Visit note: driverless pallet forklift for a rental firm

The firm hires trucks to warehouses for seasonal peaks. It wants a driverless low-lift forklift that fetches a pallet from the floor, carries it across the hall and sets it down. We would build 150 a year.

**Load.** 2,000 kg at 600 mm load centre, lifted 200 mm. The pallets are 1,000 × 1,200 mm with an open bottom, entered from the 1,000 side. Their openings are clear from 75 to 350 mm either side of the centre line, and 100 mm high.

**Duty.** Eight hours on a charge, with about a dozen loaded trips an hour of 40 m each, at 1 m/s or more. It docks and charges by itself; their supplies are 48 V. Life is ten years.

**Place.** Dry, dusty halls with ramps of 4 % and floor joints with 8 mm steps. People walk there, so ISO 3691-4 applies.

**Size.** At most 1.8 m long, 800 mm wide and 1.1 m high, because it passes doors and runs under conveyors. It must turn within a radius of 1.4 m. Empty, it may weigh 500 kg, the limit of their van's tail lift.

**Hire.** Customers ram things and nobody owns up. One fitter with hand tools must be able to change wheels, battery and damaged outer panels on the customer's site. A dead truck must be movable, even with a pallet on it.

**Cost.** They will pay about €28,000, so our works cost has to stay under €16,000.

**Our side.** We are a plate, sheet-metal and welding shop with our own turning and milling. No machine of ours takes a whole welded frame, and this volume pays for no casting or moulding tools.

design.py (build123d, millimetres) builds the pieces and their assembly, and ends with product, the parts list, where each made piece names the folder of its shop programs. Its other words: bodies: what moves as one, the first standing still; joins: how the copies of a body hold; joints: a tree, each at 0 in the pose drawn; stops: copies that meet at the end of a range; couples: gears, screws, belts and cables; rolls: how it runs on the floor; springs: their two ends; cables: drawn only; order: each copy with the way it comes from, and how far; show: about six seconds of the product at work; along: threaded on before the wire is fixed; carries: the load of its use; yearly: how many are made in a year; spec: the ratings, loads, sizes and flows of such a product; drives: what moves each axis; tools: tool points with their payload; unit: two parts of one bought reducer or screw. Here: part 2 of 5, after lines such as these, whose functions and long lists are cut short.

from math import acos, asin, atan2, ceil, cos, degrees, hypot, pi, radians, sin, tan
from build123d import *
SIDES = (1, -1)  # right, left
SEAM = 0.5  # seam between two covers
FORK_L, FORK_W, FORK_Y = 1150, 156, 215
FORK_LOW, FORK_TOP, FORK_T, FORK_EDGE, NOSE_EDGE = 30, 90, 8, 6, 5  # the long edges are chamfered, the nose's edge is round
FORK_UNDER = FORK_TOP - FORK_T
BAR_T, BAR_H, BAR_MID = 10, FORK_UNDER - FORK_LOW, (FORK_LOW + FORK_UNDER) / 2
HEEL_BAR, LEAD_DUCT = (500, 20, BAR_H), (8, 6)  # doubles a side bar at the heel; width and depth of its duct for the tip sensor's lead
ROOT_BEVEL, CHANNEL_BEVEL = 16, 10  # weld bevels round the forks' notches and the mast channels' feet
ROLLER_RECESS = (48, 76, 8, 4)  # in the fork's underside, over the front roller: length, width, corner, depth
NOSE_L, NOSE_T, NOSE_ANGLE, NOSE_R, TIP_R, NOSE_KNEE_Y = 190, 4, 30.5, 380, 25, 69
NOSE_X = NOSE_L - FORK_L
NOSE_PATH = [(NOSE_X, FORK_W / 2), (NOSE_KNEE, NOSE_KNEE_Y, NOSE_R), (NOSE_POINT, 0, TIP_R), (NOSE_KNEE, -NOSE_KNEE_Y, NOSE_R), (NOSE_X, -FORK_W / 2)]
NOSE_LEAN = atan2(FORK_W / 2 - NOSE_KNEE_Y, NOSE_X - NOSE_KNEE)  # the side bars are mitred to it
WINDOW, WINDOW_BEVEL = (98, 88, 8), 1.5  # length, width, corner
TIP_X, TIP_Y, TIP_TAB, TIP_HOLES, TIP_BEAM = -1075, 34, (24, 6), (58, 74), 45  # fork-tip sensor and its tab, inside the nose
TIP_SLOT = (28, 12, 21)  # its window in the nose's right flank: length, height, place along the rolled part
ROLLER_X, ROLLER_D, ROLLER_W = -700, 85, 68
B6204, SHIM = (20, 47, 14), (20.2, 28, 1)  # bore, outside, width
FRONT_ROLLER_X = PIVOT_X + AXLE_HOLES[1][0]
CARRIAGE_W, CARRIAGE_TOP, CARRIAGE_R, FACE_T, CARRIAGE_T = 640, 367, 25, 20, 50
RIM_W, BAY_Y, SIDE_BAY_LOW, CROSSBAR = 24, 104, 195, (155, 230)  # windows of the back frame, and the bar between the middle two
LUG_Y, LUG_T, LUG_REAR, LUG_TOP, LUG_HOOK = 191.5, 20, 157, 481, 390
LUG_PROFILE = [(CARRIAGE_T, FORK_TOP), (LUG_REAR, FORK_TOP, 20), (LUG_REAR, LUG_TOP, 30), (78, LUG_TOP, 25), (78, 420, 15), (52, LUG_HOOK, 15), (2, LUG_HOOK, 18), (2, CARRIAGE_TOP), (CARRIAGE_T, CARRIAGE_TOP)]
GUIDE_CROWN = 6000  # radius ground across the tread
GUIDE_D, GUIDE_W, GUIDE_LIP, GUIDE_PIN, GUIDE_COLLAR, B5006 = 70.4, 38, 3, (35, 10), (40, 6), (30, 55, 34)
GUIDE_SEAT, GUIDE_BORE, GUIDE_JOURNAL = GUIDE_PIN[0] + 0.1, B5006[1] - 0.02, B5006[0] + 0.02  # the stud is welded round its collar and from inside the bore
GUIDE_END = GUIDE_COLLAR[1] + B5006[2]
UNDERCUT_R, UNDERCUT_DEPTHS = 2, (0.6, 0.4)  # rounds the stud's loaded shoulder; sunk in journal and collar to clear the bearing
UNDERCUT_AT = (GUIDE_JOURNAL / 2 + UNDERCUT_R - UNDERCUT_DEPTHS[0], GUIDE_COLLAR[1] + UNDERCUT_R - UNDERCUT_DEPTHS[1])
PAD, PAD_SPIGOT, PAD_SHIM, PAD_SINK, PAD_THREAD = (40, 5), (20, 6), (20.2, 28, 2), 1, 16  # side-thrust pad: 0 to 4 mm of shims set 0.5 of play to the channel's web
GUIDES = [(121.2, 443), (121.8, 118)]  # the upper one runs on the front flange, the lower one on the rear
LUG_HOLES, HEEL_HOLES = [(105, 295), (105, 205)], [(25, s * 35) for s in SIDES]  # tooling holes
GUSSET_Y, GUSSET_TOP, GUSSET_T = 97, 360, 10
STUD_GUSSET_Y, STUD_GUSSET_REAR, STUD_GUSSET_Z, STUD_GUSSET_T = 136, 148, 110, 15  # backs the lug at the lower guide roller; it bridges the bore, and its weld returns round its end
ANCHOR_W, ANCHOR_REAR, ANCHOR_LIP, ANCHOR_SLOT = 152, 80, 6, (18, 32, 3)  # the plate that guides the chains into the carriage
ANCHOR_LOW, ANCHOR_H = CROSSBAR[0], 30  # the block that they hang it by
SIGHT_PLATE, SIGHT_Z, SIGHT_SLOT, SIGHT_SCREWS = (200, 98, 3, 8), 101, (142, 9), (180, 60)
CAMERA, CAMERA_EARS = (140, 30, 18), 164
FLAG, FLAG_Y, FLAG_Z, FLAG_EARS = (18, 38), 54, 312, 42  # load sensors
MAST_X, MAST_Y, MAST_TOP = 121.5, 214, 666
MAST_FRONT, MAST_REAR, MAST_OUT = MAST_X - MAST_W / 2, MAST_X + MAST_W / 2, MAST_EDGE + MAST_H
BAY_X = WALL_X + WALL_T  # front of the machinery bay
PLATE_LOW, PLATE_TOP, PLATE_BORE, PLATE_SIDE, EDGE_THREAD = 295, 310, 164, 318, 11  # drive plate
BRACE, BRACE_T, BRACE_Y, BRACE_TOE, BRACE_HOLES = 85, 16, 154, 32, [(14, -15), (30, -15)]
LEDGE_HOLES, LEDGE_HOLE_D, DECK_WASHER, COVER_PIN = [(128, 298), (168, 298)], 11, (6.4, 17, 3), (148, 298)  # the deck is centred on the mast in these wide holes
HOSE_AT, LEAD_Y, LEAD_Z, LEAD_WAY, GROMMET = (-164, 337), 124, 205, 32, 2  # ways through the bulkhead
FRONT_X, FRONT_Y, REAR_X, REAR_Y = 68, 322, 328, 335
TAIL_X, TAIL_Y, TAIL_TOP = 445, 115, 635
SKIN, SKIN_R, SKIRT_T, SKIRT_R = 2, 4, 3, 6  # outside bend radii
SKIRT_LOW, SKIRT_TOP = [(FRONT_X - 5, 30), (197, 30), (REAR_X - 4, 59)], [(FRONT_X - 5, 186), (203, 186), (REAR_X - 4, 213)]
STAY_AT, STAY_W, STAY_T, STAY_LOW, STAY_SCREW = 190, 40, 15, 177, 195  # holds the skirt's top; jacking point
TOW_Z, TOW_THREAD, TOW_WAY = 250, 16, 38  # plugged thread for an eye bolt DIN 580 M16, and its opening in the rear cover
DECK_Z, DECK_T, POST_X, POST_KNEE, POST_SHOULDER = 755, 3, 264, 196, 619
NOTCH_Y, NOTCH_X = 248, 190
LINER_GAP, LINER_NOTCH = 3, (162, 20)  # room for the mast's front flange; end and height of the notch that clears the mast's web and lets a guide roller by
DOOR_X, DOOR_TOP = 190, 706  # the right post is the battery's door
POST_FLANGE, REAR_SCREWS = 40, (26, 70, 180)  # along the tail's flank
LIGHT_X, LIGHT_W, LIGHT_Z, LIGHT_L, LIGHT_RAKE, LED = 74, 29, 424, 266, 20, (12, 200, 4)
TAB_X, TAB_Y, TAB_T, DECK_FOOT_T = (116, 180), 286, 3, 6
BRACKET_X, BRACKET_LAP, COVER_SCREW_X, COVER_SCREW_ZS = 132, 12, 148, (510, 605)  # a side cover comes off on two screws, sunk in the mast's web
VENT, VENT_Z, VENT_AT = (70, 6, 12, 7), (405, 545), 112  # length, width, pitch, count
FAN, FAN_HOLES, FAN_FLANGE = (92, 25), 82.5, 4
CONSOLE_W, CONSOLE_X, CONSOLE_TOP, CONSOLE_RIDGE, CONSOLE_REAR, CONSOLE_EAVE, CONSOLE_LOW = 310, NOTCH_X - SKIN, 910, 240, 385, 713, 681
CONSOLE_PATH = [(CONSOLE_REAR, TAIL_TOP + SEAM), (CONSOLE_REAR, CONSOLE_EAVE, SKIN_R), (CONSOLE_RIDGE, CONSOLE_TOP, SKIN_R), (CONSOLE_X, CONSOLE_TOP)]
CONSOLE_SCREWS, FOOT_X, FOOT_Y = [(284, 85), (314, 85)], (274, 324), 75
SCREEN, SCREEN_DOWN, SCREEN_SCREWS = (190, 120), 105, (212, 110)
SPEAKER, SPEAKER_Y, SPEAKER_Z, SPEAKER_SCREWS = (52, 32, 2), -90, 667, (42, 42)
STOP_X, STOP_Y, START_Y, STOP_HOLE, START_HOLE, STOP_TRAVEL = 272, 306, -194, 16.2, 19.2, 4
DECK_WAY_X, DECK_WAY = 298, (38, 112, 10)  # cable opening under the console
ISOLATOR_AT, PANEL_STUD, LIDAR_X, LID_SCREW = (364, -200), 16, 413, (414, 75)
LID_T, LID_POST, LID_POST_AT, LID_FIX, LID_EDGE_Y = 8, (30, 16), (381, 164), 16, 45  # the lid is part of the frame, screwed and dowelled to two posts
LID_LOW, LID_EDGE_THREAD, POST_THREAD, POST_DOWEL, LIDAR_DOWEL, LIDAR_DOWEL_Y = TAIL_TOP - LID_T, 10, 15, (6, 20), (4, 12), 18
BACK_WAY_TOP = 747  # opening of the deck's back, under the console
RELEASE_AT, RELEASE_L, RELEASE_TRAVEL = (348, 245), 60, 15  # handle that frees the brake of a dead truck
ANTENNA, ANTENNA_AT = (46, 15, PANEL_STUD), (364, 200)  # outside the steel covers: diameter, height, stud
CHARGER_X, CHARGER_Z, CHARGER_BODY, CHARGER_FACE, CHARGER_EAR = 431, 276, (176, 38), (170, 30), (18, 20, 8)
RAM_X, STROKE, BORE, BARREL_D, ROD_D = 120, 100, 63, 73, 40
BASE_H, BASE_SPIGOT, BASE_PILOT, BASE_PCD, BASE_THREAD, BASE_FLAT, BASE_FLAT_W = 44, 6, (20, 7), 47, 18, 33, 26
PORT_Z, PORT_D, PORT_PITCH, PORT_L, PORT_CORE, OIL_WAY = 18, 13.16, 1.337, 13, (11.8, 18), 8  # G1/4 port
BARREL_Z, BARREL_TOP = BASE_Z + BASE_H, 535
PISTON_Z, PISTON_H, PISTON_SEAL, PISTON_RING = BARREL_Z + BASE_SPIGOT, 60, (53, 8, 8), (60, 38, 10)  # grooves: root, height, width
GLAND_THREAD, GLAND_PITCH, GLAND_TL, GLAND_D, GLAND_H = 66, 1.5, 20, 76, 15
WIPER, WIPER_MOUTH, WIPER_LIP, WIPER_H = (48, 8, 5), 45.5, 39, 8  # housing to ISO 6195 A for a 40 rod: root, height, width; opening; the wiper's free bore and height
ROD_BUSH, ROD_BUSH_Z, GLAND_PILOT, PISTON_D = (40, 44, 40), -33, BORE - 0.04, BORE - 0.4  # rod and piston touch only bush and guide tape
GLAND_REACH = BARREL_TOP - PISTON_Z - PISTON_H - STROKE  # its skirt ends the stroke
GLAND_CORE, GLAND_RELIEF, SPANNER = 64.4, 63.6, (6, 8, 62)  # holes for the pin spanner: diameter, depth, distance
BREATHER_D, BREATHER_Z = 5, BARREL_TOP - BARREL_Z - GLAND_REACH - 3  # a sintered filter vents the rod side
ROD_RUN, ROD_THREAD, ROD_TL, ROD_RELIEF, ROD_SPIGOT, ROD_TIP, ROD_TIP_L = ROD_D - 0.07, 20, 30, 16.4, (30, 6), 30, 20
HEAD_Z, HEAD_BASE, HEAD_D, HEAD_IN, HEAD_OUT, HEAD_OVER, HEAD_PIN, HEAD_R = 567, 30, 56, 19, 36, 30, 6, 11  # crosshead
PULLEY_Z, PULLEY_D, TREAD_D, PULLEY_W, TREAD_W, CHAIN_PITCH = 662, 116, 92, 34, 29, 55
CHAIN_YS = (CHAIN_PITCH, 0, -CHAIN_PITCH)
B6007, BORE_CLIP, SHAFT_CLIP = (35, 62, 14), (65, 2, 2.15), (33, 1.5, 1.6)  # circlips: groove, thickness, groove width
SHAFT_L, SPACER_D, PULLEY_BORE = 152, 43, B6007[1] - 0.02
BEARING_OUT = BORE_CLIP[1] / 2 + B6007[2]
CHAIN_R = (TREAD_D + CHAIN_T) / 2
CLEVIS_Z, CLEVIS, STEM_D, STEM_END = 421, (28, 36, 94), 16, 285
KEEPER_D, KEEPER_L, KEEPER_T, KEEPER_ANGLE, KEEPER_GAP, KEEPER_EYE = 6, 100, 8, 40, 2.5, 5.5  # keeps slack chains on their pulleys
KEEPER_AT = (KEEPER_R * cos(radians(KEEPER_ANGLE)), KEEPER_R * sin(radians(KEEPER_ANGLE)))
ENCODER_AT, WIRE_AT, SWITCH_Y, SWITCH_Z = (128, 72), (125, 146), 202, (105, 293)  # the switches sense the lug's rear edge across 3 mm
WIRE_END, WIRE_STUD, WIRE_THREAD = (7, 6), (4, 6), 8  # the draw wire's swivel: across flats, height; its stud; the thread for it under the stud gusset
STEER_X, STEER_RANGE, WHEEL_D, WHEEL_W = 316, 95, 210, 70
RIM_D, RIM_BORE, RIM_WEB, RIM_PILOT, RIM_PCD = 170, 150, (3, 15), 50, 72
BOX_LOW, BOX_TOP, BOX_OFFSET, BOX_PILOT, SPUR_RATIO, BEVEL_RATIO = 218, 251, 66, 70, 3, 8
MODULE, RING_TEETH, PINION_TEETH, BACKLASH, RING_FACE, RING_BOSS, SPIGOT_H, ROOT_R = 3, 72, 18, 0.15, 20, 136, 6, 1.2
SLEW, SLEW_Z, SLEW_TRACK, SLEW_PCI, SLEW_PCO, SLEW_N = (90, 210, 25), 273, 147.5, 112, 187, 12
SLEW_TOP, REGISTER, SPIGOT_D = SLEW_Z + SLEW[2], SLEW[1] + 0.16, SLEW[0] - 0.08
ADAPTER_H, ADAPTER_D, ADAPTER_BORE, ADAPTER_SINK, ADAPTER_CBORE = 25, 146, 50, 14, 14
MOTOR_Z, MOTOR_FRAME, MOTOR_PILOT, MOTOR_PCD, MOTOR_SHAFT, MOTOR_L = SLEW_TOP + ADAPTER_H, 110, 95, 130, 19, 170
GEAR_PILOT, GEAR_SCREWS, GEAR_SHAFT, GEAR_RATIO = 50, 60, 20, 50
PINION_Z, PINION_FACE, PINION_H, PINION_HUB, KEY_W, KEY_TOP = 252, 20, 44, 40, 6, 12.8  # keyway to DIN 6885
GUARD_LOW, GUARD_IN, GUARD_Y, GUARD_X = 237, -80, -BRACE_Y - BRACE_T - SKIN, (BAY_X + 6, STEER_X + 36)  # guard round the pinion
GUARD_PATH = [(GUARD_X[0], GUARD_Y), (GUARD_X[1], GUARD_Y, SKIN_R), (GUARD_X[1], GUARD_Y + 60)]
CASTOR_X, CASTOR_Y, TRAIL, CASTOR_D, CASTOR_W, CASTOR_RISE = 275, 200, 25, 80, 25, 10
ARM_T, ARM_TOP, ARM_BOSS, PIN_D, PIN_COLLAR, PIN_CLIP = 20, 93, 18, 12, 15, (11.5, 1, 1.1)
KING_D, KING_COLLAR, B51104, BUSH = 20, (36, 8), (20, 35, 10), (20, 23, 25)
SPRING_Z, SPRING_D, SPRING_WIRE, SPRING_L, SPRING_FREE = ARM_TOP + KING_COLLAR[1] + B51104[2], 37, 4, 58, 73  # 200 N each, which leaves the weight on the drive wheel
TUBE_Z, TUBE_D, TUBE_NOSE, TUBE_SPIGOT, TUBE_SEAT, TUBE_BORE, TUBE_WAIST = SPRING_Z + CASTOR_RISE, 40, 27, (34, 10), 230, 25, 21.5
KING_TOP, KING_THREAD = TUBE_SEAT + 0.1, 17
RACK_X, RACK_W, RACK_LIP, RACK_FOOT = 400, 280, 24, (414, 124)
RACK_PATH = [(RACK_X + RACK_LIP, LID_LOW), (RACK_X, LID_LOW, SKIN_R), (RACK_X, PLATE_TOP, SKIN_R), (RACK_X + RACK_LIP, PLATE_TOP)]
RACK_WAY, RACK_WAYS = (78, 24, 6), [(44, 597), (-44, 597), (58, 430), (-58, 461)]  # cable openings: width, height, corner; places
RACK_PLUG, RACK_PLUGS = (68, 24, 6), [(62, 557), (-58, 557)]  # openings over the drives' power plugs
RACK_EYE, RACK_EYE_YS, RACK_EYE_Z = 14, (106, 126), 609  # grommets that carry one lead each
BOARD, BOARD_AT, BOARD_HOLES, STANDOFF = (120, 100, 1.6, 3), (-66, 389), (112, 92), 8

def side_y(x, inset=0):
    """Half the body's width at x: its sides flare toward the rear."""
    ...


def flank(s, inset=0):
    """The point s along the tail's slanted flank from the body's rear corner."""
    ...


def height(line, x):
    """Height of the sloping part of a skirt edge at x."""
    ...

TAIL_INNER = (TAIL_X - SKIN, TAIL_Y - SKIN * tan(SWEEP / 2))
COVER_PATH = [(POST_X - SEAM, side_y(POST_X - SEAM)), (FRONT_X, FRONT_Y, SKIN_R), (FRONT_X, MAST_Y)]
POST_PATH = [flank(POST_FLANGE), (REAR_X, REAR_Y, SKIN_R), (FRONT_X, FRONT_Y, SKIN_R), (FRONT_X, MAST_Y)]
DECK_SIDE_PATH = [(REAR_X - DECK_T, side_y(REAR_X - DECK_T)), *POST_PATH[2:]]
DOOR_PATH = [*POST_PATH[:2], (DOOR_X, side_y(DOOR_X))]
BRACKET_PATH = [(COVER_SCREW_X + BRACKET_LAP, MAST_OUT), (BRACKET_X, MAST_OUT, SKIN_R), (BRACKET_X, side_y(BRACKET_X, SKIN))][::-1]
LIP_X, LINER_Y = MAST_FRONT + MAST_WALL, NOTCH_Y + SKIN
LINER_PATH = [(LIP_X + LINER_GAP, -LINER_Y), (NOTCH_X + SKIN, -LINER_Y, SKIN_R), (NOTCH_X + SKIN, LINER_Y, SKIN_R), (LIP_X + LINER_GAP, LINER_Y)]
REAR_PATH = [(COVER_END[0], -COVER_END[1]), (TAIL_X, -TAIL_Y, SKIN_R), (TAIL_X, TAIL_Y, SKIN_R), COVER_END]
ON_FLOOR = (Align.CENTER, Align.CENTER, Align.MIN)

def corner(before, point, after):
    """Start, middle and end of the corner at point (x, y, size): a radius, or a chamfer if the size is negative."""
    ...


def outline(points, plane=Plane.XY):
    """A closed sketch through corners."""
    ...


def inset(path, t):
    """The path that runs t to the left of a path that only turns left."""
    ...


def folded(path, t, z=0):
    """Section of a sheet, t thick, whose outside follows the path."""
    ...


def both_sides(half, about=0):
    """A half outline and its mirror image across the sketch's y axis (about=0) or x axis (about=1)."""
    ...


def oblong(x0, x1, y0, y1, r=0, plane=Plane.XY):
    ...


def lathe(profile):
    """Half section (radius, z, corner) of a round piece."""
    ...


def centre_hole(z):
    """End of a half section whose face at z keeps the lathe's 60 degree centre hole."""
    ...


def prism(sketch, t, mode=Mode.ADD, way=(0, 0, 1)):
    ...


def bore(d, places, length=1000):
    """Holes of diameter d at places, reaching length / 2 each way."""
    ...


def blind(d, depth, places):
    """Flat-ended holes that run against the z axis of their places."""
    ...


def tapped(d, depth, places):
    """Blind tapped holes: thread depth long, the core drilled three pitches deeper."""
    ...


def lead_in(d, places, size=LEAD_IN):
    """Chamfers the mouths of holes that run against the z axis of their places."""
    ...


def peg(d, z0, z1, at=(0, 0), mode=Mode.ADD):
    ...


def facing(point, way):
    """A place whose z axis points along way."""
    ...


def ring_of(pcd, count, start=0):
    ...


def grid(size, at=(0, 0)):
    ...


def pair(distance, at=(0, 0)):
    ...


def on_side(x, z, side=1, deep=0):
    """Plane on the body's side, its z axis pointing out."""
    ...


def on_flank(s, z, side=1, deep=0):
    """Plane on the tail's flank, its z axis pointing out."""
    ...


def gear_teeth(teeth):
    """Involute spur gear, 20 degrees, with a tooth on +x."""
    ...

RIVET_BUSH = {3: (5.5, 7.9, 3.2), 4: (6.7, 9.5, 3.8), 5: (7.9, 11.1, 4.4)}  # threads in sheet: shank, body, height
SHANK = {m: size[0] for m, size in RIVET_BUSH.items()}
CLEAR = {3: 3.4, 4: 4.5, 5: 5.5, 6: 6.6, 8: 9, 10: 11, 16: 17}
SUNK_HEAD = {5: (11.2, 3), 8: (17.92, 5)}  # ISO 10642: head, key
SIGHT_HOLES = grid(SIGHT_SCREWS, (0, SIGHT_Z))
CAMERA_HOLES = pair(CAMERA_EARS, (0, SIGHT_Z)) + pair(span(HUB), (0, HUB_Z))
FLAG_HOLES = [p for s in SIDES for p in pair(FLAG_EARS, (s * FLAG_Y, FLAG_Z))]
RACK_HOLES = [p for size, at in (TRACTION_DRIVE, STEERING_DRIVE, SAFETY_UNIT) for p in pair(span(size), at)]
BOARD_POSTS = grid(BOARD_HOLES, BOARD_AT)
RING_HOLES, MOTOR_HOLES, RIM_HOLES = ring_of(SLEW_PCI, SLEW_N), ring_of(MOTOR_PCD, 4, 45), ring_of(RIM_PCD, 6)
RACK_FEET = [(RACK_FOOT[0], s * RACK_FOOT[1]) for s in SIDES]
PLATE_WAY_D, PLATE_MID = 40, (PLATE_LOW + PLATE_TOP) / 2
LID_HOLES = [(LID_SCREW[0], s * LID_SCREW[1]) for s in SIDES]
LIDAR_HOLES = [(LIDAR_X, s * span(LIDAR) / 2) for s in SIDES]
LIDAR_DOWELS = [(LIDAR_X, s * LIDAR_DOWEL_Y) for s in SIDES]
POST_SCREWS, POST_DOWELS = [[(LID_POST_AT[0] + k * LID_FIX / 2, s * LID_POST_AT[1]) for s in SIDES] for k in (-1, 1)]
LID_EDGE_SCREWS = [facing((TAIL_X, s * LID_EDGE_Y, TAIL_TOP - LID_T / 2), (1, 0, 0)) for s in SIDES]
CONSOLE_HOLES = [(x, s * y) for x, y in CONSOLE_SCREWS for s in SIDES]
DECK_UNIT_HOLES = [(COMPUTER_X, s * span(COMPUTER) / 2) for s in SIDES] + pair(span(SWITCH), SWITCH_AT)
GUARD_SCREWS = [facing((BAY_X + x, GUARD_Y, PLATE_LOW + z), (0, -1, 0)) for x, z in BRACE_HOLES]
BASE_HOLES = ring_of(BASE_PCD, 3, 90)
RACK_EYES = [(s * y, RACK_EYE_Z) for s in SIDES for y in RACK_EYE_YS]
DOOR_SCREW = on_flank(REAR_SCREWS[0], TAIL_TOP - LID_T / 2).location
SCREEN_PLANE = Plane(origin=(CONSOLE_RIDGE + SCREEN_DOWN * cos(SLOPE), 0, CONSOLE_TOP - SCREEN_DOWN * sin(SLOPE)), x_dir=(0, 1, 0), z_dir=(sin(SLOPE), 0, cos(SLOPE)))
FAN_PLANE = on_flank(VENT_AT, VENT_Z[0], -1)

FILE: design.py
# ---------------------------------------------------------------- castors

def make_castor_housing():
    with BuildPart() as tube:
        seat, top = SPRING_Z + SPRING_L, PLATE_LOW + TUBE_SPIGOT[1]
        revolve(lathe([(BUSH[1] / 2, TUBE_Z, -0.5), (TUBE_NOSE / 2, TUBE_Z, -0.5), (TUBE_NOSE / 2, seat), (TUBE_D / 2, seat, -0.5), (TUBE_D / 2, PLATE_LOW), (TUBE_SPIGOT[0] / 2, PLATE_LOW),
                       (TUBE_SPIGOT[0] / 2, top, -1), (TUBE_BORE / 2, top, -0.5), (TUBE_BORE / 2, TUBE_SEAT), (BUSH[1] / 2, TUBE_SEAT, -0.5), (BUSH[1] / 2, TUBE_SEAT - BUSH[2]), (TUBE_WAIST / 2, TUBE_SEAT - BUSH[2]),
                       (TUBE_WAIST / 2, TUBE_Z + BUSH[2]), (BUSH[1] / 2, TUBE_Z + BUSH[2])]), axis=Axis.Z)
    return tube.part


def make_castor_stem():
    with BuildPart() as stem:
        r, top = KING_D / 2 - 0.02, KING_TOP - ARM_TOP
        revolve(lathe([(0, 0), (KING_COLLAR[0] / 2, 0, -0.5), (KING_COLLAR[0] / 2, KING_COLLAR[1], -0.5), (r, KING_COLLAR[1]), (r, top, -1), (0, top)]), axis=Axis.Z)
        tapped(8, KING_THREAD, [(0, 0, top)])
    return stem.part


def make_castor_spring():
    with BuildPart() as spring:
        peg(SPRING_D, 0, SPRING_L)
        bore(SPRING_D - 2 * SPRING_WIRE, [(0, 0)])
    return spring.part


def make_castor_arm():
    with BuildPart() as arm:
        axle, low = (TRAIL, CASTOR_D / 2), CASTOR_D / 2 - ARM_BOSS
        prism(outline([(-12, ARM_TOP), (-12, ARM_TOP - 20, 10), (TRAIL - 12, low, 16), (TRAIL + ARM_BOSS, low, 16), (TRAIL + ARM_BOSS, ARM_TOP - 35, 16), (12, ARM_TOP)]), ARM_T)
        bore(PIN_D, [axle])
        lead_in(PIN_D, [(*axle, ARM_T)], (PIN_COLLAR - PIN_D) / 2)  # seats the axle's collar
    return arm.part


PIN_GROOVE = ARM_T / 2 + CASTOR_W + 0.4  # inner flank of the circlip's groove
PIN_RUN, PIN_FIT = PIN_D - 0.04, PIN_D + 0.04


def make_castor_axle():
    with BuildPart() as axle:
        run, fit, collar, end = PIN_RUN / 2, PIN_FIT / 2, PIN_COLLAR / 2, PIN_GROOVE + 3
        journal = [(run, ARM_T / 2), (run, PIN_GROOVE), (PIN_CLIP[0] / 2, PIN_GROOVE), (PIN_CLIP[0] / 2, PIN_GROOVE + PIN_CLIP[2]), (run, PIN_GROOVE + PIN_CLIP[2]), (run, end, -0.5)]
        seat = [(fit, ARM_T / 2 - 1), (fit, collar - fit - ARM_T / 2), (collar, -ARM_T / 2)]
        revolve(lathe([*centre_hole(end)[::-1], *journal[::-1], *seat, *[(r, -z, *more) for r, z, *more in journal], (0, -end)]), axis=Axis.Z)
    return axle.part


# ---------------------------------------------------------------- carriage

def carriage_outline():
    inner, outer, top = FORK_Y - FORK_W / 2, FORK_Y + FORK_W / 2, FORK_TOP
    return outline(both_sides([(inner, FORK_LOW), (inner, top), (outer, top), (outer, FORK_LOW), (CARRIAGE_W / 2, FORK_LOW, CARRIAGE_R - 5), (CARRIAGE_W / 2, CARRIAGE_TOP, CARRIAGE_R)]))


def bevel_notches(back):
    """Weld bevels round the forks' notches, cut from the face at z = back."""
    reach = FORK_W / 2 + ROOT_BEVEL
    for s in SIDES:
        mouth = oblong(s * FORK_Y - reach, s * FORK_Y + reach, -FORK_TOP, FORK_TOP + ROOT_BEVEL, ROOT_BEVEL + 1, Plane.XY.offset(back))
        extrude(mouth, amount=ROOT_BEVEL, dir=(0, 0, -1), taper=45, mode=Mode.SUBTRACT)


def make_carriage_plate():
    with BuildPart() as plate:
        prism(carriage_outline(), FACE_T)
        bevel_notches(FACE_T)
        prism(oblong(-CAMERA[0] / 2 - 3, CAMERA[0] / 2 + 3, SIGHT_Z - CAMERA[1] / 2 - 3, SIGHT_Z + CAMERA[1] / 2 + 3, 4), FACE_T, Mode.SUBTRACT)
        for y in (FLAG_Y, -FLAG_Y):
            prism(oblong(y - FLAG[0] / 2 - 1, y + FLAG[0] / 2 + 1, FLAG_Z - FLAG[1] / 2 - 1, FLAG_Z + FLAG[1] / 2 + 1, 1), FACE_T, Mode.SUBTRACT)
        tapped(4, 9, [facing((y, z, 0), (0, 0, -1)) for y, z in SIGHT_HOLES])
        tapped(4, 9, [(y, z, FACE_T) for y, z in CAMERA_HOLES + FLAG_HOLES])
    return plate.part


def make_carriage_frame():
    with BuildPart() as frame:
        t, top = CARRIAGE_T - FACE_T, CARRIAGE_TOP - RIM_W
        prism(carriage_outline(), t)
        bevel_notches(t)
        for low, high in ((FORK_LOW + RIM_W, CROSSBAR[0]), (CROSSBAR[1], top)):
            prism(oblong(-BAY_Y, BAY_Y, low, high, 15), t, Mode.SUBTRACT)
        for s in SIDES:
            prism(oblong(s * (LUG_Y + LUG_T + 12), s * (CARRIAGE_W / 2 - RIM_W - 10), SIDE_BAY_LOW, top, 15), t, Mode.SUBTRACT)
    return frame.part


def make_carriage_lug():
    with BuildPart() as lug:
        prism(outline(LUG_PROFILE), LUG_T)
        bore(GUIDE_SEAT, GUIDES)
        bore(CLEAR[6], LUG_HOLES)
    return lug.part


def make_lug_gusset():
    with BuildPart() as gusset:
        prism(outline([(CARRIAGE_T, GUSSET_Y), (LUG_REAR - 1, LUG_Y - 4), (LUG_REAR - 1, LUG_Y), (CARRIAGE_T, LUG_Y)]), GUSSET_T)
    return gusset.part


def make_stud_gusset():
    with BuildPart() as gusset:
        prism(outline([(CARRIAGE_T, STUD_GUSSET_Y), (STUD_GUSSET_REAR, STUD_GUSSET_Y, -20), (STUD_GUSSET_REAR, LUG_Y), (CARRIAGE_T, LUG_Y, -8)]), STUD_GUSSET_T)
        tapped(WIRE_STUD[0], WIRE_THREAD, [facing((*WIRE_AT, 0), (0, 0, -1))])
    return gusset.part


def make_chain_guide():
    with BuildPart() as guide:
        with BuildSketch():
            Rectangle(ANCHOR_REAR, ANCHOR_W, align=(Align.MIN, Align.CENTER))
            with Locations(*[(RAM_X - CHAIN_R, y) for y in CHAIN_YS]):
                RectangleRounded(*ANCHOR_SLOT, mode=Mode.SUBTRACT)
        extrude(amount=ANCHOR_LIP)
    return guide.part


def make_anchor_block():
    with BuildPart() as block:
        Box(ANCHOR_REAR - CARRIAGE_T, ANCHOR_W, ANCHOR_H, align=(Align.MIN, Align.CENTER, Align.MIN))
        bore(CLEAR[STEM_D], [(RAM_X - CHAIN_R - CARRIAGE_T, y) for y in CHAIN_YS])
    return block.part


def make_guide_stud(undercut=True):
    """z = 0 is the lug's face."""
    with BuildPart() as stud:
        pin, collar, journal, floor = GUIDE_PIN[0] / 2, GUIDE_COLLAR[0] / 2, GUIDE_JOURNAL / 2, GUIDE_END - PAD_SPIGOT[1] - 1
        revolve(lathe([(0, -GUIDE_PIN[1]), (pin, -GUIDE_PIN[1], -1), (pin, 0), (collar, 0), (collar, GUIDE_COLLAR[1], -0.5), (journal, GUIDE_COLLAR[1], 0.4), (journal, GUIDE_END, -1),
                       (PAD_SPIGOT[0] / 2, GUIDE_END, -0.5), (PAD_SPIGOT[0] / 2, floor), (0, floor)]), axis=Axis.Z)
        tapped(8, PAD_THREAD, [(0, 0, floor)])
        if undercut:
            with Locations((0, 0, UNDERCUT_AT[1])):
                Torus(UNDERCUT_AT[0], UNDERCUT_R, mode=Mode.SUBTRACT)
    return stud.part


def make_guide_roller(crown=GUIDE_CROWN):
    with BuildPart() as roller:
        r, seat, lip, shoulder = GUIDE_D / 2, GUIDE_BORE / 2, GUIDE_BORE / 2 - GUIDE_LIP, GUIDE_W - GUIDE_LIP
        edge = r - (GUIDE_W / 2 - 0.5) ** 2 / 2 / crown if crown else r
        ends = (edge, 0.5), (edge, GUIDE_W - 0.5)
        with BuildSketch(Plane.XZ):
            with BuildLine():
                Polyline(ends[1], (r - 0.5, GUIDE_W), (lip, GUIDE_W), (lip, shoulder), (seat, shoulder), (seat, 0.8), (seat + 0.8, 0), (r - 0.5, 0), ends[0])
                if crown:
                    ThreePointArc(ends[0], (r, GUIDE_W / 2), ends[1])
                else:
                    Line(*ends)
            make_face()
        revolve(axis=Axis.Z)
    return roller.part


def make_thrust_pad():
    with BuildPart() as pad:
        hole, spigot, mouth = CLEAR[8] / 2, PAD_SPIGOT[0] / 2 - 0.05, SUNK_HEAD[8][0] / 2 + PAD_SINK
        revolve(lathe([(hole, -PAD_SPIGOT[1]), (spigot, -PAD_SPIGOT[1], -0.5), (spigot, 0), (PAD[0] / 2, 0), (PAD[0] / 2, PAD[1], -2), (mouth, PAD[1]), (hole, PAD[1] + hole - mouth)]), axis=Axis.Z)
    return pad.part


def fork_outline():
    return outline([(CARRIAGE_T, FORK_W / 2), *NOSE_PATH, (CARRIAGE_T, -FORK_W / 2)])

def make_fork_top():
    with BuildPart() as top:
        prism(fork_outline(), FORK_T)
        fillet(top.edges().group_by(Axis.Z)[-1].filter_by(lambda e: e.center().X < CARRIAGE_T - 1), NOSE_EDGE)
        for s in SIDES:
            r = FORK_EDGE + 1
            x, y = NOSE_X + r, s * (FORK_W / 2 + 1)
            prism(outline([(y, FORK_T - r), (y + r, FORK_T), (y - r, FORK_T)], Plane.YZ.offset(x)), FORK_L, Mode.SUBTRACT, (1, 0, 0))
            with Locations((x, y, FORK_T - r)):
                Cone(0, r, r, align=ON_FLOOR, mode=Mode.SUBTRACT)  # the chamfer runs out at the nose
        with BuildSketch():
            with Locations((FRONT_ROLLER_X, 0)):
                RectangleRounded(*ROLLER_RECESS[:3])
        extrude(amount=ROLLER_RECESS[3], mode=Mode.SUBTRACT)
        with BuildSketch():
            with Locations((ROLLER_X, 0)):
                RectangleRounded(*WINDOW)
        extrude(amount=FORK_T, mode=Mode.SUBTRACT)
        chamfer(top.faces().sort_by(Axis.Z)[-1].inner_wires()[0].edges(), WINDOW_BEVEL)
        bore(CLEAR[6], HEEL_HOLES)
    return top.part


def make_fork_bar():
    with BuildPart() as bar:
        length, high = CARRIAGE_T - NOSE_X, BAR_H
        prism(outline([(0, BAR_T / 2), (BAR_T * tan(NOSE_LEAN), -BAR_T / 2), (length, -BAR_T / 2), (length, BAR_T / 2)], Plane.XY.offset(-high / 2)), high)
    return bar.part


def make_heel_bar():
    with BuildPart() as bar:
        Box(*HEEL_BAR, align=(Align.MAX, Align.CENTER, Align.CENTER))
        with Locations((0, HEEL_BAR[1] / 2, 0)):
            Box(HEEL_BAR[0], LEAD_DUCT[1], LEAD_DUCT[0], align=(Align.MAX, Align.MAX, Align.CENTER), mode=Mode.SUBTRACT)
    return bar.part


def make_fork_nose():
    with BuildPart() as nose:
        prism(folded(NOSE_PATH, NOSE_T), BAR_H)
        roll = Edge.make_three_point_arc(*corner(*NOSE_PATH[:3]))
        at = 1 - TIP_SLOT[2] / roll.length
        with Locations(Plane(origin=roll @ at + Vector(0, 0, TIP_BEAM - FORK_LOW), x_dir=roll % at)):
            Box(TIP_SLOT[0], 3 * NOSE_T, TIP_SLOT[1], mode=Mode.SUBTRACT)
    return nose.part


def make_tip_tab():
    with BuildPart() as tab:
        w = TIP_TAB[0] / 2
        prism(outline([(-w, FORK_UNDER), (-w, TIP_HOLES[0] - 6, 3), (w, TIP_HOLES[0] - 6, 3), (w, FORK_UNDER)]), TIP_TAB[1])
        bore(3, [(0, z) for z in TIP_HOLES])
    return tab.part


def make_sight_plate():
    with BuildPart() as plate:
        with BuildSketch():
            RectangleRounded(*SIGHT_PLATE[:2], SIGHT_PLATE[3])
            Rectangle(*SIGHT_SLOT, mode=Mode.SUBTRACT)
        extrude(amount=SIGHT_PLATE[2])
        bore(CLEAR[4], grid(SIGHT_SCREWS))
    return plate.part


# ---------------------------------------------------------------- lift cylinder and pulleys

def make_cylinder_base():
    with BuildPart() as base:
        top = BASE_H + BASE_SPIGOT
        revolve(lathe([(0, -BASE_PILOT[1]), (BASE_PILOT[0] / 2, -BASE_PILOT[1], -1), (BASE_PILOT[0] / 2, 0), (BARREL_D / 2, 0, -0.5), (BARREL_D / 2, BASE_H, -2), (BORE / 2 - 0.05, BASE_H), (BORE / 2 - 0.05, top, -1), (0, top)]), axis=Axis.Z)
        with Locations((0, -BASE_FLAT, PORT_Z)):
            Box(BARREL_D, 10, BASE_FLAT_W, align=(Align.CENTER, Align.MAX, Align.CENTER), mode=Mode.SUBTRACT)
        port = facing((0, -BASE_FLAT, PORT_Z), (0, -1, 0))
        blind(PORT_D, PORT_L, [port])
        blind(*PORT_CORE, [port])
        blind(OIL_WAY, BASE_FLAT, [port])
        blind(OIL_WAY, top - PORT_Z + OIL_WAY / 2 + 1, [(0, 0, top)])
        tapped(10, BASE_THREAD, [facing((x, y, 0), (0, 0, -1)) for x, y in BASE_HOLES])
    return base.part


def make_cylinder_barrel():
    with BuildPart() as barrel:
        top = BARREL_TOP - BARREL_Z
        revolve(lathe([(BORE / 2, 0), (BARREL_D / 2, 0, -2), (BARREL_D / 2, top, -0.5), (GLAND_THREAD / 2, top), (GLAND_THREAD / 2, top - GLAND_TL - 4),
                       (GLAND_CORE / 2, top - GLAND_TL - 4), (BORE / 2, top - GLAND_TL - 9)]), axis=Axis.Z)
        bore(BREATHER_D, [facing((0, BORE / 2, BREATHER_Z), (0, 1, 0))], 20)
    return barrel.part


def make_cylinder_gland():
    with BuildPart() as gland:
        r, seat, mouth, skirt, relief = ROD_D / 2 + 0.5, ROD_BUSH[1] / 2, WIPER_MOUTH / 2, GLAND_PILOT / 2, GLAND_RELIEF / 2
        revolve(lathe([(r, -GLAND_REACH, -1), (skirt, -GLAND_REACH, -1), (skirt, -GLAND_TL), (GLAND_THREAD / 2, -GLAND_TL, -1), (GLAND_THREAD / 2, -4), (relief, -4), (relief, 0), (GLAND_D / 2, 0), (GLAND_D / 2, GLAND_H, -1),
                       (mouth, GLAND_H, -0.5), (mouth, WIPER[1] + WIPER[2]), (WIPER[0] / 2, WIPER[1] + WIPER[2]), (WIPER[0] / 2, WIPER[1]), (seat, WIPER[1], -0.5), (seat, ROD_BUSH_Z), (r, ROD_BUSH_Z)]), axis=Axis.Z)
        blind(*SPANNER[:2], [(x, y, GLAND_H) for x, y in pair(SPANNER[2])])
    return gland.part


PISTON_THREAD = PISTON_H - ROD_TL - 4  # where its thread ends


def make_piston():
    with BuildPart() as piston:
        r, socket, floor = PISTON_D / 2, ROD_SPIGOT[0] / 2, PISTON_H - ROD_SPIGOT[1] - 1
        grooves = [p for root, z, w in (PISTON_SEAL, PISTON_RING) for p in ((r, z), (root / 2, z), (root / 2, z + w), (r, z + w))]
        revolve(lathe([(0, 2), (ROD_D / 2, 2), (ROD_D / 2, 0), (r, 0, -1), *grooves, (r, PISTON_H, -1), (socket, PISTON_H, -0.5), (socket, floor), (0, floor)]), axis=Axis.Z)
        tapped(ROD_THREAD, floor - PISTON_THREAD, [(0, 0, floor)])
    return piston.part


ROD_L = HEAD_Z - PISTON_Z - PISTON_H


def make_piston_rod():
    with BuildPart() as rod:
        r, tip, relief, spigot, neck = ROD_RUN / 2, ROD_TIP / 2 - 0.02, ROD_RELIEF / 2, ROD_SPIGOT[0] / 2 - 0.015, -ROD_SPIGOT[1]
        revolve(lathe([(0, -ROD_TL), (ROD_THREAD / 2, -ROD_TL, -1.5), (ROD_THREAD / 2, neck - 5), (relief, neck - 5), (relief, neck), (spigot, neck, -0.5), (spigot, 0),
                       (r, 0, -0.5), (r, ROD_L, -1), (tip, ROD_L), (tip, ROD_L + ROD_TIP_L, -1), *centre_hole(ROD_L + ROD_TIP_L)]), axis=Axis.Z)
        bore(HEAD_PIN, [facing((0, 0, ROD_L + ROD_TIP_L / 2), (1, 0, 0))])
    return rod.part


HEAD_AXIS = PULLEY_Z - HEAD_Z


def make_crosshead():
    with BuildPart() as head:
        top = HEAD_AXIS + HEAD_OVER
        half = [(HEAD_OUT, 0), (HEAD_OUT, top), (HEAD_IN, top), (HEAD_IN, HEAD_BASE, HEAD_R)]
        prism(outline(both_sides(half), Plane.YZ.offset(-HEAD_D / 2)), HEAD_D, way=(1, 0, 0))
        bore(B6007[0], [facing((0, 0, HEAD_AXIS), (0, 1, 0))])
        lead_in(B6007[0], [facing((0, HEAD_OUT, HEAD_AXIS), (0, 1, 0))])
        peg(ROD_TIP, 0, ROD_TIP_L + 2, mode=Mode.SUBTRACT)
        lead_in(ROD_TIP, [facing((0, 0, 0), (0, 0, -1))])
        bore(HEAD_PIN, [facing((0, 0, ROD_TIP_L / 2), (1, 0, 0))])
        blind(8, HEAD_OVER, [(0, (HEAD_IN + HEAD_OUT) / 2, top)])
    return head.part


def make_keeper_arm():
    with BuildPart() as arm:
        (x, z), root = KEEPER_AT, HEAD_D / 2
        prism(outline([(root, 0), (x + KEEPER_EYE, z - 10, 8), (x + KEEPER_EYE, z + KEEPER_EYE, 5), (x - 8, z + KEEPER_EYE, 8), (root, HEAD_OVER - 6)]), KEEPER_T)
        bore(KEEPER_D, [KEEPER_AT])
    return arm.part


SHAFT_GROOVE = CHAIN_PITCH + BEARING_OUT


def make_pulley_shaft():
    with BuildPart() as shaft:
        r, root = B6007[0] / 2 - 0.01, SHAFT_CLIP[0] / 2
        half = [(r, SHAFT_GROOVE), (root, SHAFT_GROOVE), (root, SHAFT_GROOVE + SHAFT_CLIP[2]), (r, SHAFT_GROOVE + SHAFT_CLIP[2]), (r, SHAFT_L / 2, -1.5)]
        revolve(lathe([*centre_hole(SHAFT_L / 2)[::-1], *both_sides(half[::-1], 1), (0, -SHAFT_L / 2)]), axis=Axis.Z)
    return shaft.part


def make_pulley():
    with BuildPart() as pulley:
        r, groove = PULLEY_BORE / 2, BORE_CLIP[2] / 2
        half = [(BORE_CLIP[0] / 2, groove), (r, groove), (r, PULLEY_W / 2, -1), (PULLEY_D / 2, PULLEY_W / 2, -0.8), (PULLEY_D / 2, TREAD_W / 2), (TREAD_D / 2, TREAD_W / 2)]
        revolve(lathe(both_sides(half, 1)), axis=Axis.Z)
    return pulley.part


SPACER_W = HEAD_IN - BEARING_OUT - 0.1


def make_pulley_spacer():
    with BuildPart() as spacer:
        revolve(lathe([(B6007[0] / 2 + 0.1, 0), (SPACER_D / 2, 0), (SPACER_D / 2, SPACER_W, -0.3), (B6007[0] / 2 + 0.1, SPACER_W, -0.3)]), axis=Axis.Z)
    return spacer.part


# ---------------------------------------------------------------- steering and wheel

RING_H = SLEW_Z - BOX_TOP


def make_ring_gear():
    with BuildPart() as gear:
        prism(gear_teeth(RING_TEETH), RING_FACE)
        spigot = SPIGOT_D / 2
        revolve(lathe([(0, 0), (RING_BOSS / 2 + 2, 0), (RING_BOSS / 2 + 2, RING_FACE), (RING_BOSS / 2, RING_FACE, 0.8), (RING_BOSS / 2, RING_H), (spigot, RING_H), (spigot, RING_H + SPIGOT_H, -1), (0, RING_H + SPIGOT_H)]), axis=Axis.Z)
        bore(BOX_PILOT, [(0, 0)])
        chamfer(gear.edges().filter_by(GeomType.CIRCLE).filter_by(lambda e: abs(e.radius - BOX_PILOT / 2) < 0.01).sort_by(Axis.Z)[0], 1)
        bore(CLEAR[8], RING_HOLES)
    return gear.part


def make_steering_pinion():
    with BuildPart() as pinion:
        prism(gear_teeth(PINION_TEETH), PINION_FACE)
        revolve(lathe([(0, 0), (PINION_HUB / 2 + 2, 0), (PINION_HUB / 2 + 2, PINION_FACE), (PINION_HUB / 2, PINION_FACE, 0.8), (PINION_HUB / 2, PINION_H, -1), (0, PINION_H)]), axis=Axis.Z)
        bore(GEAR_SHAFT, [(0, 0)])
        chamfer(pinion.edges().filter_by(GeomType.CIRCLE).group_by(Axis.Z)[-1].sort_by(SortBy.RADIUS)[0], 0.5)
        prism(oblong(0, KEY_TOP, -KEY_W / 2, KEY_W / 2), PINION_H, Mode.SUBTRACT)
    return pinion.part


def make_guard_wall():
    with BuildPart() as wall:
        prism(folded(GUARD_PATH, SKIN, GUARD_LOW + SKIN), PLATE_LOW - 1 - GUARD_LOW - SKIN)
        bore(CLEAR[5], GUARD_SCREWS, 10)
    return wall.part


def make_guard_floor():
    with BuildPart() as floor:
        (front, rear), step, clear = GUARD_X, BAY_X + 58, 2 - BRACE_Y
        prism(outline([(front, clear), (step, clear), (step, GUARD_Y), (rear, GUARD_Y, SKIN_R), (rear, GUARD_IN, 4), (front, GUARD_IN, 4)]), SKIN)
    return floor.part


def make_motor_adapter():
    with BuildPart() as adapter:
        spigot = SPIGOT_D / 2
        revolve(lathe([(ADAPTER_BORE / 2, -SPIGOT_H), (spigot, -SPIGOT_H, -1), (spigot, 0), (ADAPTER_D / 2, 0, -1), (ADAPTER_D / 2, ADAPTER_H, -0.5),
                       (MOTOR_PILOT / 2, ADAPTER_H, -0.3), (MOTOR_PILOT / 2, ADAPTER_H - 4), (ADAPTER_BORE / 2, ADAPTER_H - 4)]), axis=Axis.Z)
        with Locations(*[(x, y, ADAPTER_H) for x, y in RING_HOLES]):
            CounterBoreHole(CLEAR[8] / 2, ADAPTER_CBORE / 2, ADAPTER_SINK)
        bore(8, MOTOR_HOLES)
    return adapter.part


def make_wheel_rim():
    with BuildPart() as rim:
        seat = RIM_D / 2 - 0.02  # left bare for the tread's bond
        revolve(lathe([(RIM_PILOT / 2, RIM_WEB[0]), (RIM_BORE / 2, RIM_WEB[0]), (RIM_BORE / 2, 0), (seat, 0, -1), (seat, WHEEL_W, -1), (RIM_BORE / 2, WHEEL_W, -1), (RIM_BORE / 2, RIM_WEB[1], 3), (RIM_PILOT / 2, RIM_WEB[1], -1)]), axis=Axis.Z)
        bore(CLEAR[10], RIM_HOLES)
    return rim.part


# ---------------------------------------------------------------- covers

def make_right_cover():
    with BuildPart() as cover:
        prism(folded(COVER_PATH, SKIN), MAST_TOP)
        edge = [*SKIRT_TOP[:2], (POST_X, height(SKIRT_TOP, POST_X))]
        side = [(x, z + SEAM) for x, z in edge] + [(x, z - 2 * SEAM) for x, z in ((POST_X, POST_SHOULDER), (POST_KNEE, MAST_TOP), (FRONT_X - 5, MAST_TOP))]
        prism(outline(side, Plane.XZ), 2 * REAR_Y, Mode.INTERSECT, (0, 1, 0))
        with Locations(on_side(LIGHT_X + LIGHT_W / 2 + 3, LIGHT_Z).location):
            Box(LED[0] + 2, LED[1] + 2, 10, mode=Mode.SUBTRACT)
    return cover.part


def make_left_cover():
    return mirror(make_right_cover(), about=Plane.XZ)


def make_cover_tab():
    """Its slot hooks onto the lower ledge's pin as the cover is pushed aft."""
    with BuildPart() as tab:
        (x, y), r = COVER_PIN, CLEAR[6] / 2
        front, rear = TAB_X[0], x + 7
        slot = [(rear, y - r, -2), (x - r - 3, y - r, r - 0.1), (x - r - 3, y + r, r - 0.1), (rear, y + r, -2)]
        prism(outline([(front, TAB_Y, 4), (rear, TAB_Y, 4), *slot, (rear, side_y(rear, SKIN)), (front, side_y(front, SKIN))]), TAB_T)
    return tab.part


def make_cover_bracket():
    """z = 0 lies midway between its screws."""
    with BuildPart() as bracket:
        pitch = COVER_SCREW_ZS[1] - COVER_SCREW_ZS[0]
        prism(folded(BRACKET_PATH, SKIN, -pitch / 2 - BRACKET_LAP), pitch + 2 * BRACKET_LAP)
        bore(SHANK[5], [facing((COVER_SCREW_X, MAST_OUT, s * pitch / 2), (0, 1, 0)) for s in SIDES], 10)
    return bracket.part


def make_deck_foot():
    with BuildPart() as foot:
        x0, x1 = TAB_X
        prism(outline([(x0, TAB_Y, 4), (x1, TAB_Y, 4), (x1, side_y(x1, SKIN)), (x0, side_y(x0, SKIN))]), DECK_FOOT_T)
        bore(6, LEDGE_HOLES)
    return foot.part


def make_light_lens():
    with BuildPart() as lens:
        prism(outline(both_sides([(0, LIGHT_L / 2), (LIGHT_W, LIGHT_L / 2 - LIGHT_RAKE)], 1)), SKIN)
    return lens.part


def make_deck_plate():
    with BuildPart() as deck:
        half = [(NOTCH_X, NOTCH_Y, SKIN_R - SKIN), (LIP_X, NOTCH_Y), (LIP_X, MAST_Y), (FRONT_X, MAST_Y), (FRONT_X, FRONT_Y, SKIN_R), (REAR_X, REAR_Y)]
        prism(outline(both_sides(half, 1)), DECK_T)
        with BuildSketch():
            with Locations((DECK_WAY_X, 0)):
                RectangleRounded(*DECK_WAY)
        extrude(amount=DECK_T, mode=Mode.SUBTRACT)
        bore(STOP_HOLE, [(STOP_X, s * STOP_Y) for s in SIDES])
        bore(START_HOLE, [(STOP_X, START_Y)])
        bore(SHANK[5], CONSOLE_HOLES)
        bore(SHANK[4], DECK_UNIT_HOLES)
    return deck.part


def post_edge():
    """Front and lower edge of a blue post, seen from the side."""
    low = SKIRT_TOP[2][1] + SEAM
    return [(POST_KNEE, MAST_TOP), (POST_X, POST_SHOULDER), (POST_X, height(SKIRT_TOP, POST_X) + SEAM), (SKIRT_TOP[2][0], low), (TAIL_X, low), (TAIL_X, TAIL_TOP)]


def make_right_deck_side():
    with BuildPart() as side:
        prism(folded(DECK_SIDE_PATH, SKIN), DECK_Z - DECK_T)
        door = [(DOOR_X - SEAM, MAST_TOP), (DOOR_X - SEAM, DOOR_TOP), (REAR_X, DOOR_TOP)]
        prism(outline([(FRONT_X - 5, MAST_TOP), *door, (REAR_X, DECK_Z), (FRONT_X - 5, DECK_Z)], Plane.XZ), 2 * REAR_Y, Mode.INTERSECT, (0, 1, 0))
    return side.part


def make_battery_door():
    with BuildPart() as door:
        prism(folded(DOOR_PATH, SKIN), DOOR_TOP)
        back, top = REAR_X - DECK_T - SEAM, DOOR_TOP - SEAM
        prism(outline([(DOOR_X + SEAM, MAST_TOP), *post_edge(), (back, TAIL_TOP), (back, top), (DOOR_X + SEAM, top)], Plane.XZ), 2 * REAR_Y, Mode.INTERSECT, (0, 1, 0))
        bore(CLEAR[5], [on_flank(REAR_SCREWS[0], PLATE_MID).location], 10)
        bore(CLEAR[4], [DOOR_SCREW], 10)
    return door.part


def make_left_deck_side():
    with BuildPart() as side:
        prism(folded(POST_PATH, SKIN), DECK_Z - DECK_T)
        back = REAR_X - DECK_T
        prism(outline([(FRONT_X - 5, MAST_TOP), *post_edge(), (back, TAIL_TOP), (back, DECK_Z), (FRONT_X - 5, DECK_Z)], Plane.XZ), 2 * REAR_Y, Mode.INTERSECT, (0, 1, 0))
        bore(CLEAR[5], [on_flank(REAR_SCREWS[0], PLATE_MID).location], 10)
        mirror(about=Plane.XZ, mode=Mode.REPLACE)
    return side.part


def make_deck_liner():
    with BuildPart() as liner:
        prism(folded(LINER_PATH, SKIN), DECK_Z - DECK_T - MAST_TOP)
        end, high = LINER_NOTCH
        prism(outline([(LIP_X, 0), (end, 0), (end - high, high, 10), (LIP_X, high)], Plane.XZ.offset(LINER_Y)), 2 * LINER_Y, Mode.SUBTRACT, (0, 1, 0))
    return liner.part


def make_deck_lip():
    """Covers the edge of the mast's front flange."""
    with BuildPart() as lip:
        prism(oblong(FRONT_X + SKIN, LIP_X, MAST_TOP, DECK_Z - DECK_T), SKIN)
    return lip.part


def make_deck_back():
    with BuildPart() as back:
        wide, way = side_y(REAR_X - DECK_T), CONSOLE_W / 2 - 25
        prism(outline(both_sides([(way, BACK_WAY_TOP, 10), (way, TAIL_TOP + SEAM), (wide, TAIL_TOP + SEAM), (wide, DECK_Z - DECK_T)])), DECK_T)
    return back.part


def make_rear_cover():
    with BuildPart() as cover:
        low = SKIRT_TOP[2][1] + SEAM
        prism(folded(REAR_PATH, SKIN, low), TAIL_TOP - low)
        with BuildSketch(*[on_flank(VENT_AT, z, side) for z in VENT_Z for side in SIDES]):
            with GridLocations(0, VENT[2], 1, VENT[3]):
                SlotOverall(*VENT[:2])
        extrude(amount=-SKIN, mode=Mode.SUBTRACT)
        bore(CLEAR[5], [on_flank(s, PLATE_MID, side).location for s in REAR_SCREWS[1:] for side in SIDES], 10)
        bore(TOW_WAY, [on_flank(STAY_AT, TOW_Z, side).location for side in SIDES], 10)
        with BuildSketch(Plane.YZ.offset(TAIL_X)):
            with Locations((0, CHARGER_Z)):
                RectangleRounded(CHARGER_FACE[0] + 3, CHARGER_FACE[1] + 3, 5)
        extrude(amount=-SKIN, mode=Mode.SUBTRACT)
        bore(CLEAR[4], [FAN_PLANE.location * Pos(p) for p in grid((FAN_HOLES, FAN_HOLES))] + LID_EDGE_SCREWS, 10)
    return cover.part


def make_rear_lid():
    """Lies inside the covers, which come off without it."""
    with BuildPart() as lid:
        front, way = REAR_X + SEAM, CONSOLE_W / 2 - 18
        prism(outline(both_sides([(CONSOLE_REAR - 5, way, 10), (front, way), (front, flank(8, SKIN)[1]), flank(8, SKIN), (*TAIL_INNER, 8)], 1)), LID_T)
        bore(22.3, [ISOLATOR_AT])
        bore(12.3, [ANTENNA_AT, RELEASE_AT])
        bore(12, [(LIDAR_X + 15, 0)])  # the lidar's lead
        bore(CLEAR[4], LID_HOLES)
        bore(CLEAR[6], POST_SCREWS)
        bore(POST_DOWEL[0] + 0.02, POST_DOWELS)
        bore(4, LIDAR_HOLES)
        bore(LIDAR_DOWEL[0] - 0.02, LIDAR_DOWELS)
        tapped(4, LID_EDGE_THREAD, [Pos(-SKIN, 0, -LID_LOW) * place for place in LID_EDGE_SCREWS])
        tapped(4, LID_EDGE_THREAD, [on_flank(REAR_SCREWS[0], LID_T / 2, 1, SKIN).location])
    return lid.part


def make_console_shell():
    """Folded about its own z axis, which lies across the truck."""
    with BuildPart() as shell:
        prism(folded(CONSOLE_PATH, SKIN, -CONSOLE_W / 2), CONSOLE_W)
        upright = Plane.XZ.location.inverse()
        with BuildSketch(upright * SCREEN_PLANE.location):
            RectangleRounded(*SCREEN, 4)
            with GridLocations(*SCREEN_SCREWS, 2, 2):
                Circle(SHANK[4] / 2)
        extrude(amount=-SKIN, mode=Mode.SUBTRACT)
        with BuildSketch(upright * Plane.YZ.location * Pos(SPEAKER_Y, SPEAKER_Z, CONSOLE_REAR)):  # speaker grille
            with GridLocations(0, 7, 1, 5):
                SlotOverall(36, 3)
            with GridLocations(*SPEAKER_SCREWS, 2, 2):
                Circle(CLEAR[3] / 2)
        extrude(amount=-SKIN, mode=Mode.SUBTRACT)
    return shell.part


def make_console_front():
    with BuildPart() as front:
        prism(oblong(-CONSOLE_W / 2, CONSOLE_W / 2, CONSOLE_LOW, CONSOLE_TOP - SKIN), SKIN)
    return front.part


def make_console_cheek():
    with BuildPart() as cheek:
        inner = inset(CONSOLE_PATH, SKIN)
        prism(outline(inner[:-1] + [(NOTCH_X, CONSOLE_TOP - SKIN), (NOTCH_X, DECK_Z), (REAR_X + SEAM, DECK_Z), (REAR_X + SEAM, inner[0][1])]), SKIN)
    return cheek.part


def make_console_foot():
    with BuildPart() as foot:
        prism(outline([(FOOT_X[0], FOOT_Y, 4), (FOOT_X[1], FOOT_Y, 4), (FOOT_X[1], CONSOLE_W / 2 - SKIN), (FOOT_X[0], CONSOLE_W / 2 - SKIN)]), TAB_T)
        bore(CLEAR[5], CONSOLE_SCREWS)
    return foot.part

def make_control_rack():
    """Folded about its own z axis, which lies across the truck."""
    with BuildPart() as rack:
        prism(folded(RACK_PATH, SKIN, -RACK_W / 2), RACK_W)
        upright = Plane.XZ.location.inverse()
        web = upright * Plane.YZ.offset(RACK_X).location
        with BuildSketch(web):
            for size, places in ((RACK_WAY, RACK_WAYS), (RACK_PLUG, RACK_PLUGS)):
                with Locations(*places):
                    RectangleRounded(*size)
            with Locations(*RACK_EYES):
                Circle(RACK_EYE / 2)
        extrude(amount=SKIN, mode=Mode.SUBTRACT)
        bore(SHANK[4], [web * Pos(p) for p in RACK_HOLES] + [upright * Pos(x, y, LID_LOW) for x, y in LID_HOLES], 10)
        bore(SHANK[3], [web * Pos(p) for p in BOARD_POSTS], 10)
        bore(CLEAR[6], [upright * Pos(x, y, PLATE_TOP) for x, y in RACK_FEET], 10)
    return rack.part


def make_output_board():
    with BuildPart() as board:
        with BuildSketch():
            RectangleRounded(*BOARD[:2], BOARD[3])
        extrude(amount=BOARD[2])
        bore(3.2, grid(BOARD_HOLES))
    return board.part


# ---------------------------------------------------------------- standard parts

CAP_HEAD = {3: (5.5, 2.5), 4: (7, 3), 5: (8.5, 4), 6: (10, 5), 8: (13, 6), 10: (16, 8), 16: (24, 14)}  # ISO 4762: head, key
BUTTON_HEAD = {3: (5.7, 1.65, 2), 4: (7.6, 2.2, 2.5), 5: (9.5, 2.75, 3), 8: (14, 4.4, 5)}  # ISO 7380: head, height, key
LOCK_NUT = {3: (5.5, 2.4, 4), 4: (7, 3.2, 5), 16: (24, 14.8, 19.1)}  # ISO 10511, M16 ISO 7040: across flats, hexagon, height


def hexagon(across, z0, z1, mode=Mode.ADD):
    prism(outline(ring_of(across / cos(pi / 6), 6), Plane.XY.offset(z0)), z1 - z0, mode)


def make_cap_screw(d, length):
    with BuildPart() as screw:
        head, key = CAP_HEAD[d]
        revolve(lathe([(0, -length), (d / 2, -length, -d / 10), (d / 2, 0), (head / 2, 0), (head / 2, d, -d / 10), (0, d)]), axis=Axis.Z)
        hexagon(key, 0.45 * d, d, Mode.SUBTRACT)
    return screw.part


def make_button_screw(d, length):
    with BuildPart() as screw:
        head, high, key = BUTTON_HEAD[d]
        revolve(lathe([(0, -length), (d / 2, -length, -d / 10), (d / 2, 0), (head / 2, 0), (head / 2, high / 5), (head / 3.2, high, d / 2), (0, high)]), axis=Axis.Z)
        hexagon(key, high / 3, high, Mode.SUBTRACT)
    return screw.part


def make_sunk_screw(d, length):
    with BuildPart() as screw:
        head, key = SUNK_HEAD[d]
        revolve(lathe([(0, -length), (d / 2, -length, -d / 10), (d / 2, (d - head) / 2), (head / 2, 0), (0, 0)]), axis=Axis.Z)
        hexagon(key, -0.45 * d, 0, Mode.SUBTRACT)
    return screw.part


def make_set_screw(d, length):
    with BuildPart() as screw:
        revolve(lathe([(0, -length), (d / 2, -length, -0.6), (d / 2, 0), (0, 0)]), axis=Axis.Z)
        hexagon(d / 2, -d / 2, 0, Mode.SUBTRACT)
    return screw.part


def make_nut(d, across, high):
    with BuildPart() as nut:
        hexagon(across, 0, high)
        bore(d, [(0, 0)])
    return nut.part


def make_lock_nut(d):
    with BuildPart() as nut:
        across, high, over = LOCK_NUT[d]
        hexagon(across, 0, high)
        peg(0.85 * across, high, over)
        bore(d, [(0, 0)])
    return nut.part


def make_rivet_bush(d, t):
    """For sheet t thick, whose face under the screwed-on part is z = 0."""
    with BuildPart() as bush:
        shank, body, high = RIVET_BUSH[d]
        peg(shank, -t, 0)
        peg(body, -t - high, -t)
        bore(d, [(0, 0)])
    return bush.part


def make_ring(inside, outside, high):
    """A washer, bush, seal or spring, standing on z = 0."""
    with BuildPart() as ring:
        peg(outside, 0, high)
        bore(inside, [(0, 0)])
    return ring.part


def make_grommet(hole, t):
    """For a wall that lies between z = 0 and t."""
    with BuildPart() as grommet:
        r, g = hole / 2, GROMMET
        revolve(lathe([(r - g, -g, 1), (r + 0.8, -g, -0.7), (r + 0.8, 0), (r, 0), (r, t), (r + g, t), (r + g, t + g, 1), (r - g, t + g, 1)]), axis=Axis.Z)
    return grommet.part


def make_edge_strip(w, h, r, t):
    """Lines an opening w x h in a sheet that lies between z = 0 and t."""
    with BuildPart() as strip:
        for out, z0, z1, mode in ((0.8, -1, 0, Mode.ADD), (0, 0, t, Mode.ADD), (GROMMET, t, t + 1, Mode.ADD), (-1, -1, t + 1, Mode.SUBTRACT)):
            prism(oblong(-w / 2 - out, w / 2 + out, -h / 2 - out, h / 2 + out, r + out, Plane.XY.offset(z0)), z1 - z0, mode)
    return strip.part


def make_edge_trim(length, lap, wall, t):
    """Grips the edge of a sheet that lies between z = 0 and t, on the side of -x."""
    with BuildPart() as trim:
        prism(outline([(-lap, -wall), (wall, -wall, wall), (wall, t + wall, wall), (-lap, t + wall), (-lap, t), (0, t), (0, 0), (-lap, 0)], Plane.XZ.offset(length / 2)), length, way=(0, 1, 0))
    return trim.part


def make_pin(d, length):
    with BuildPart() as pin:
        revolve(lathe([(0, 0), (d / 2, 0, -0.5), (d / 2, length, -0.5), (0, length)]), axis=Axis.Z)
    return pin.part


def make_circlip(inside, outside, t):
    with BuildPart() as clip:
        peg(outside, 0, t)
        bore(inside, [(0, 0)])
        prism(oblong(0, outside, -inside / 10, inside / 10), t, Mode.SUBTRACT)
    return clip.part


def make_race(size, outer, track=None, ball=None):
    """One ring of a rolling bearing (bore, outside, width); the balls or rollers are a ridge on the inner one."""
    inside, outside, w = size
    r, h = (track or (inside + outside) / 2) / 2 + (0.05 if outer else 0), ball or (outside - inside) / 8
    rim = (outside if outer else inside) / 2
    with BuildPart() as ring:
        revolve(lathe([(rim, 0, -0.4), (r, 0), (r, w / 2 - h), (r + h, w / 2), (r, w / 2 + h), (r, w), (rim, w, -0.4)]), axis=Axis.Z)
    return ring.part


def make_slewing_ring(outer):
    with BuildPart() as ring:
        add(make_race(SLEW, outer, SLEW_TRACK, 7))
        if outer:
            with Locations(*[facing((x, y, 0), (0, 0, -1)) for x, y in ring_of(SLEW_PCO, SLEW_N, 15)]):
                CounterBoreHole(CLEAR[8] / 2, 7, 8.6)
        else:
            bore(CLEAR[8], RING_HOLES)
    return ring.part


def make_tyre(inside, outside, w, edge):
    with BuildPart() as tyre:
        revolve(lathe([(inside / 2, 0), (outside / 2, 0, edge), (outside / 2, w, edge), (inside / 2, w)]), axis=Axis.Z)
    return tyre.part


def make_load_roller(d):
    with BuildPart() as roller:
        half = [(B6204[1] / 2 - 3, ROLLER_W / 2 - B6204[2]), (B6204[1] / 2 - 0.008, ROLLER_W / 2 - B6204[2]), (B6204[1] / 2 - 0.008, ROLLER_W / 2), (d / 2, ROLLER_W / 2, 4)]
        revolve(lathe(both_sides(half, 1)), axis=Axis.Z)
    return roller.part
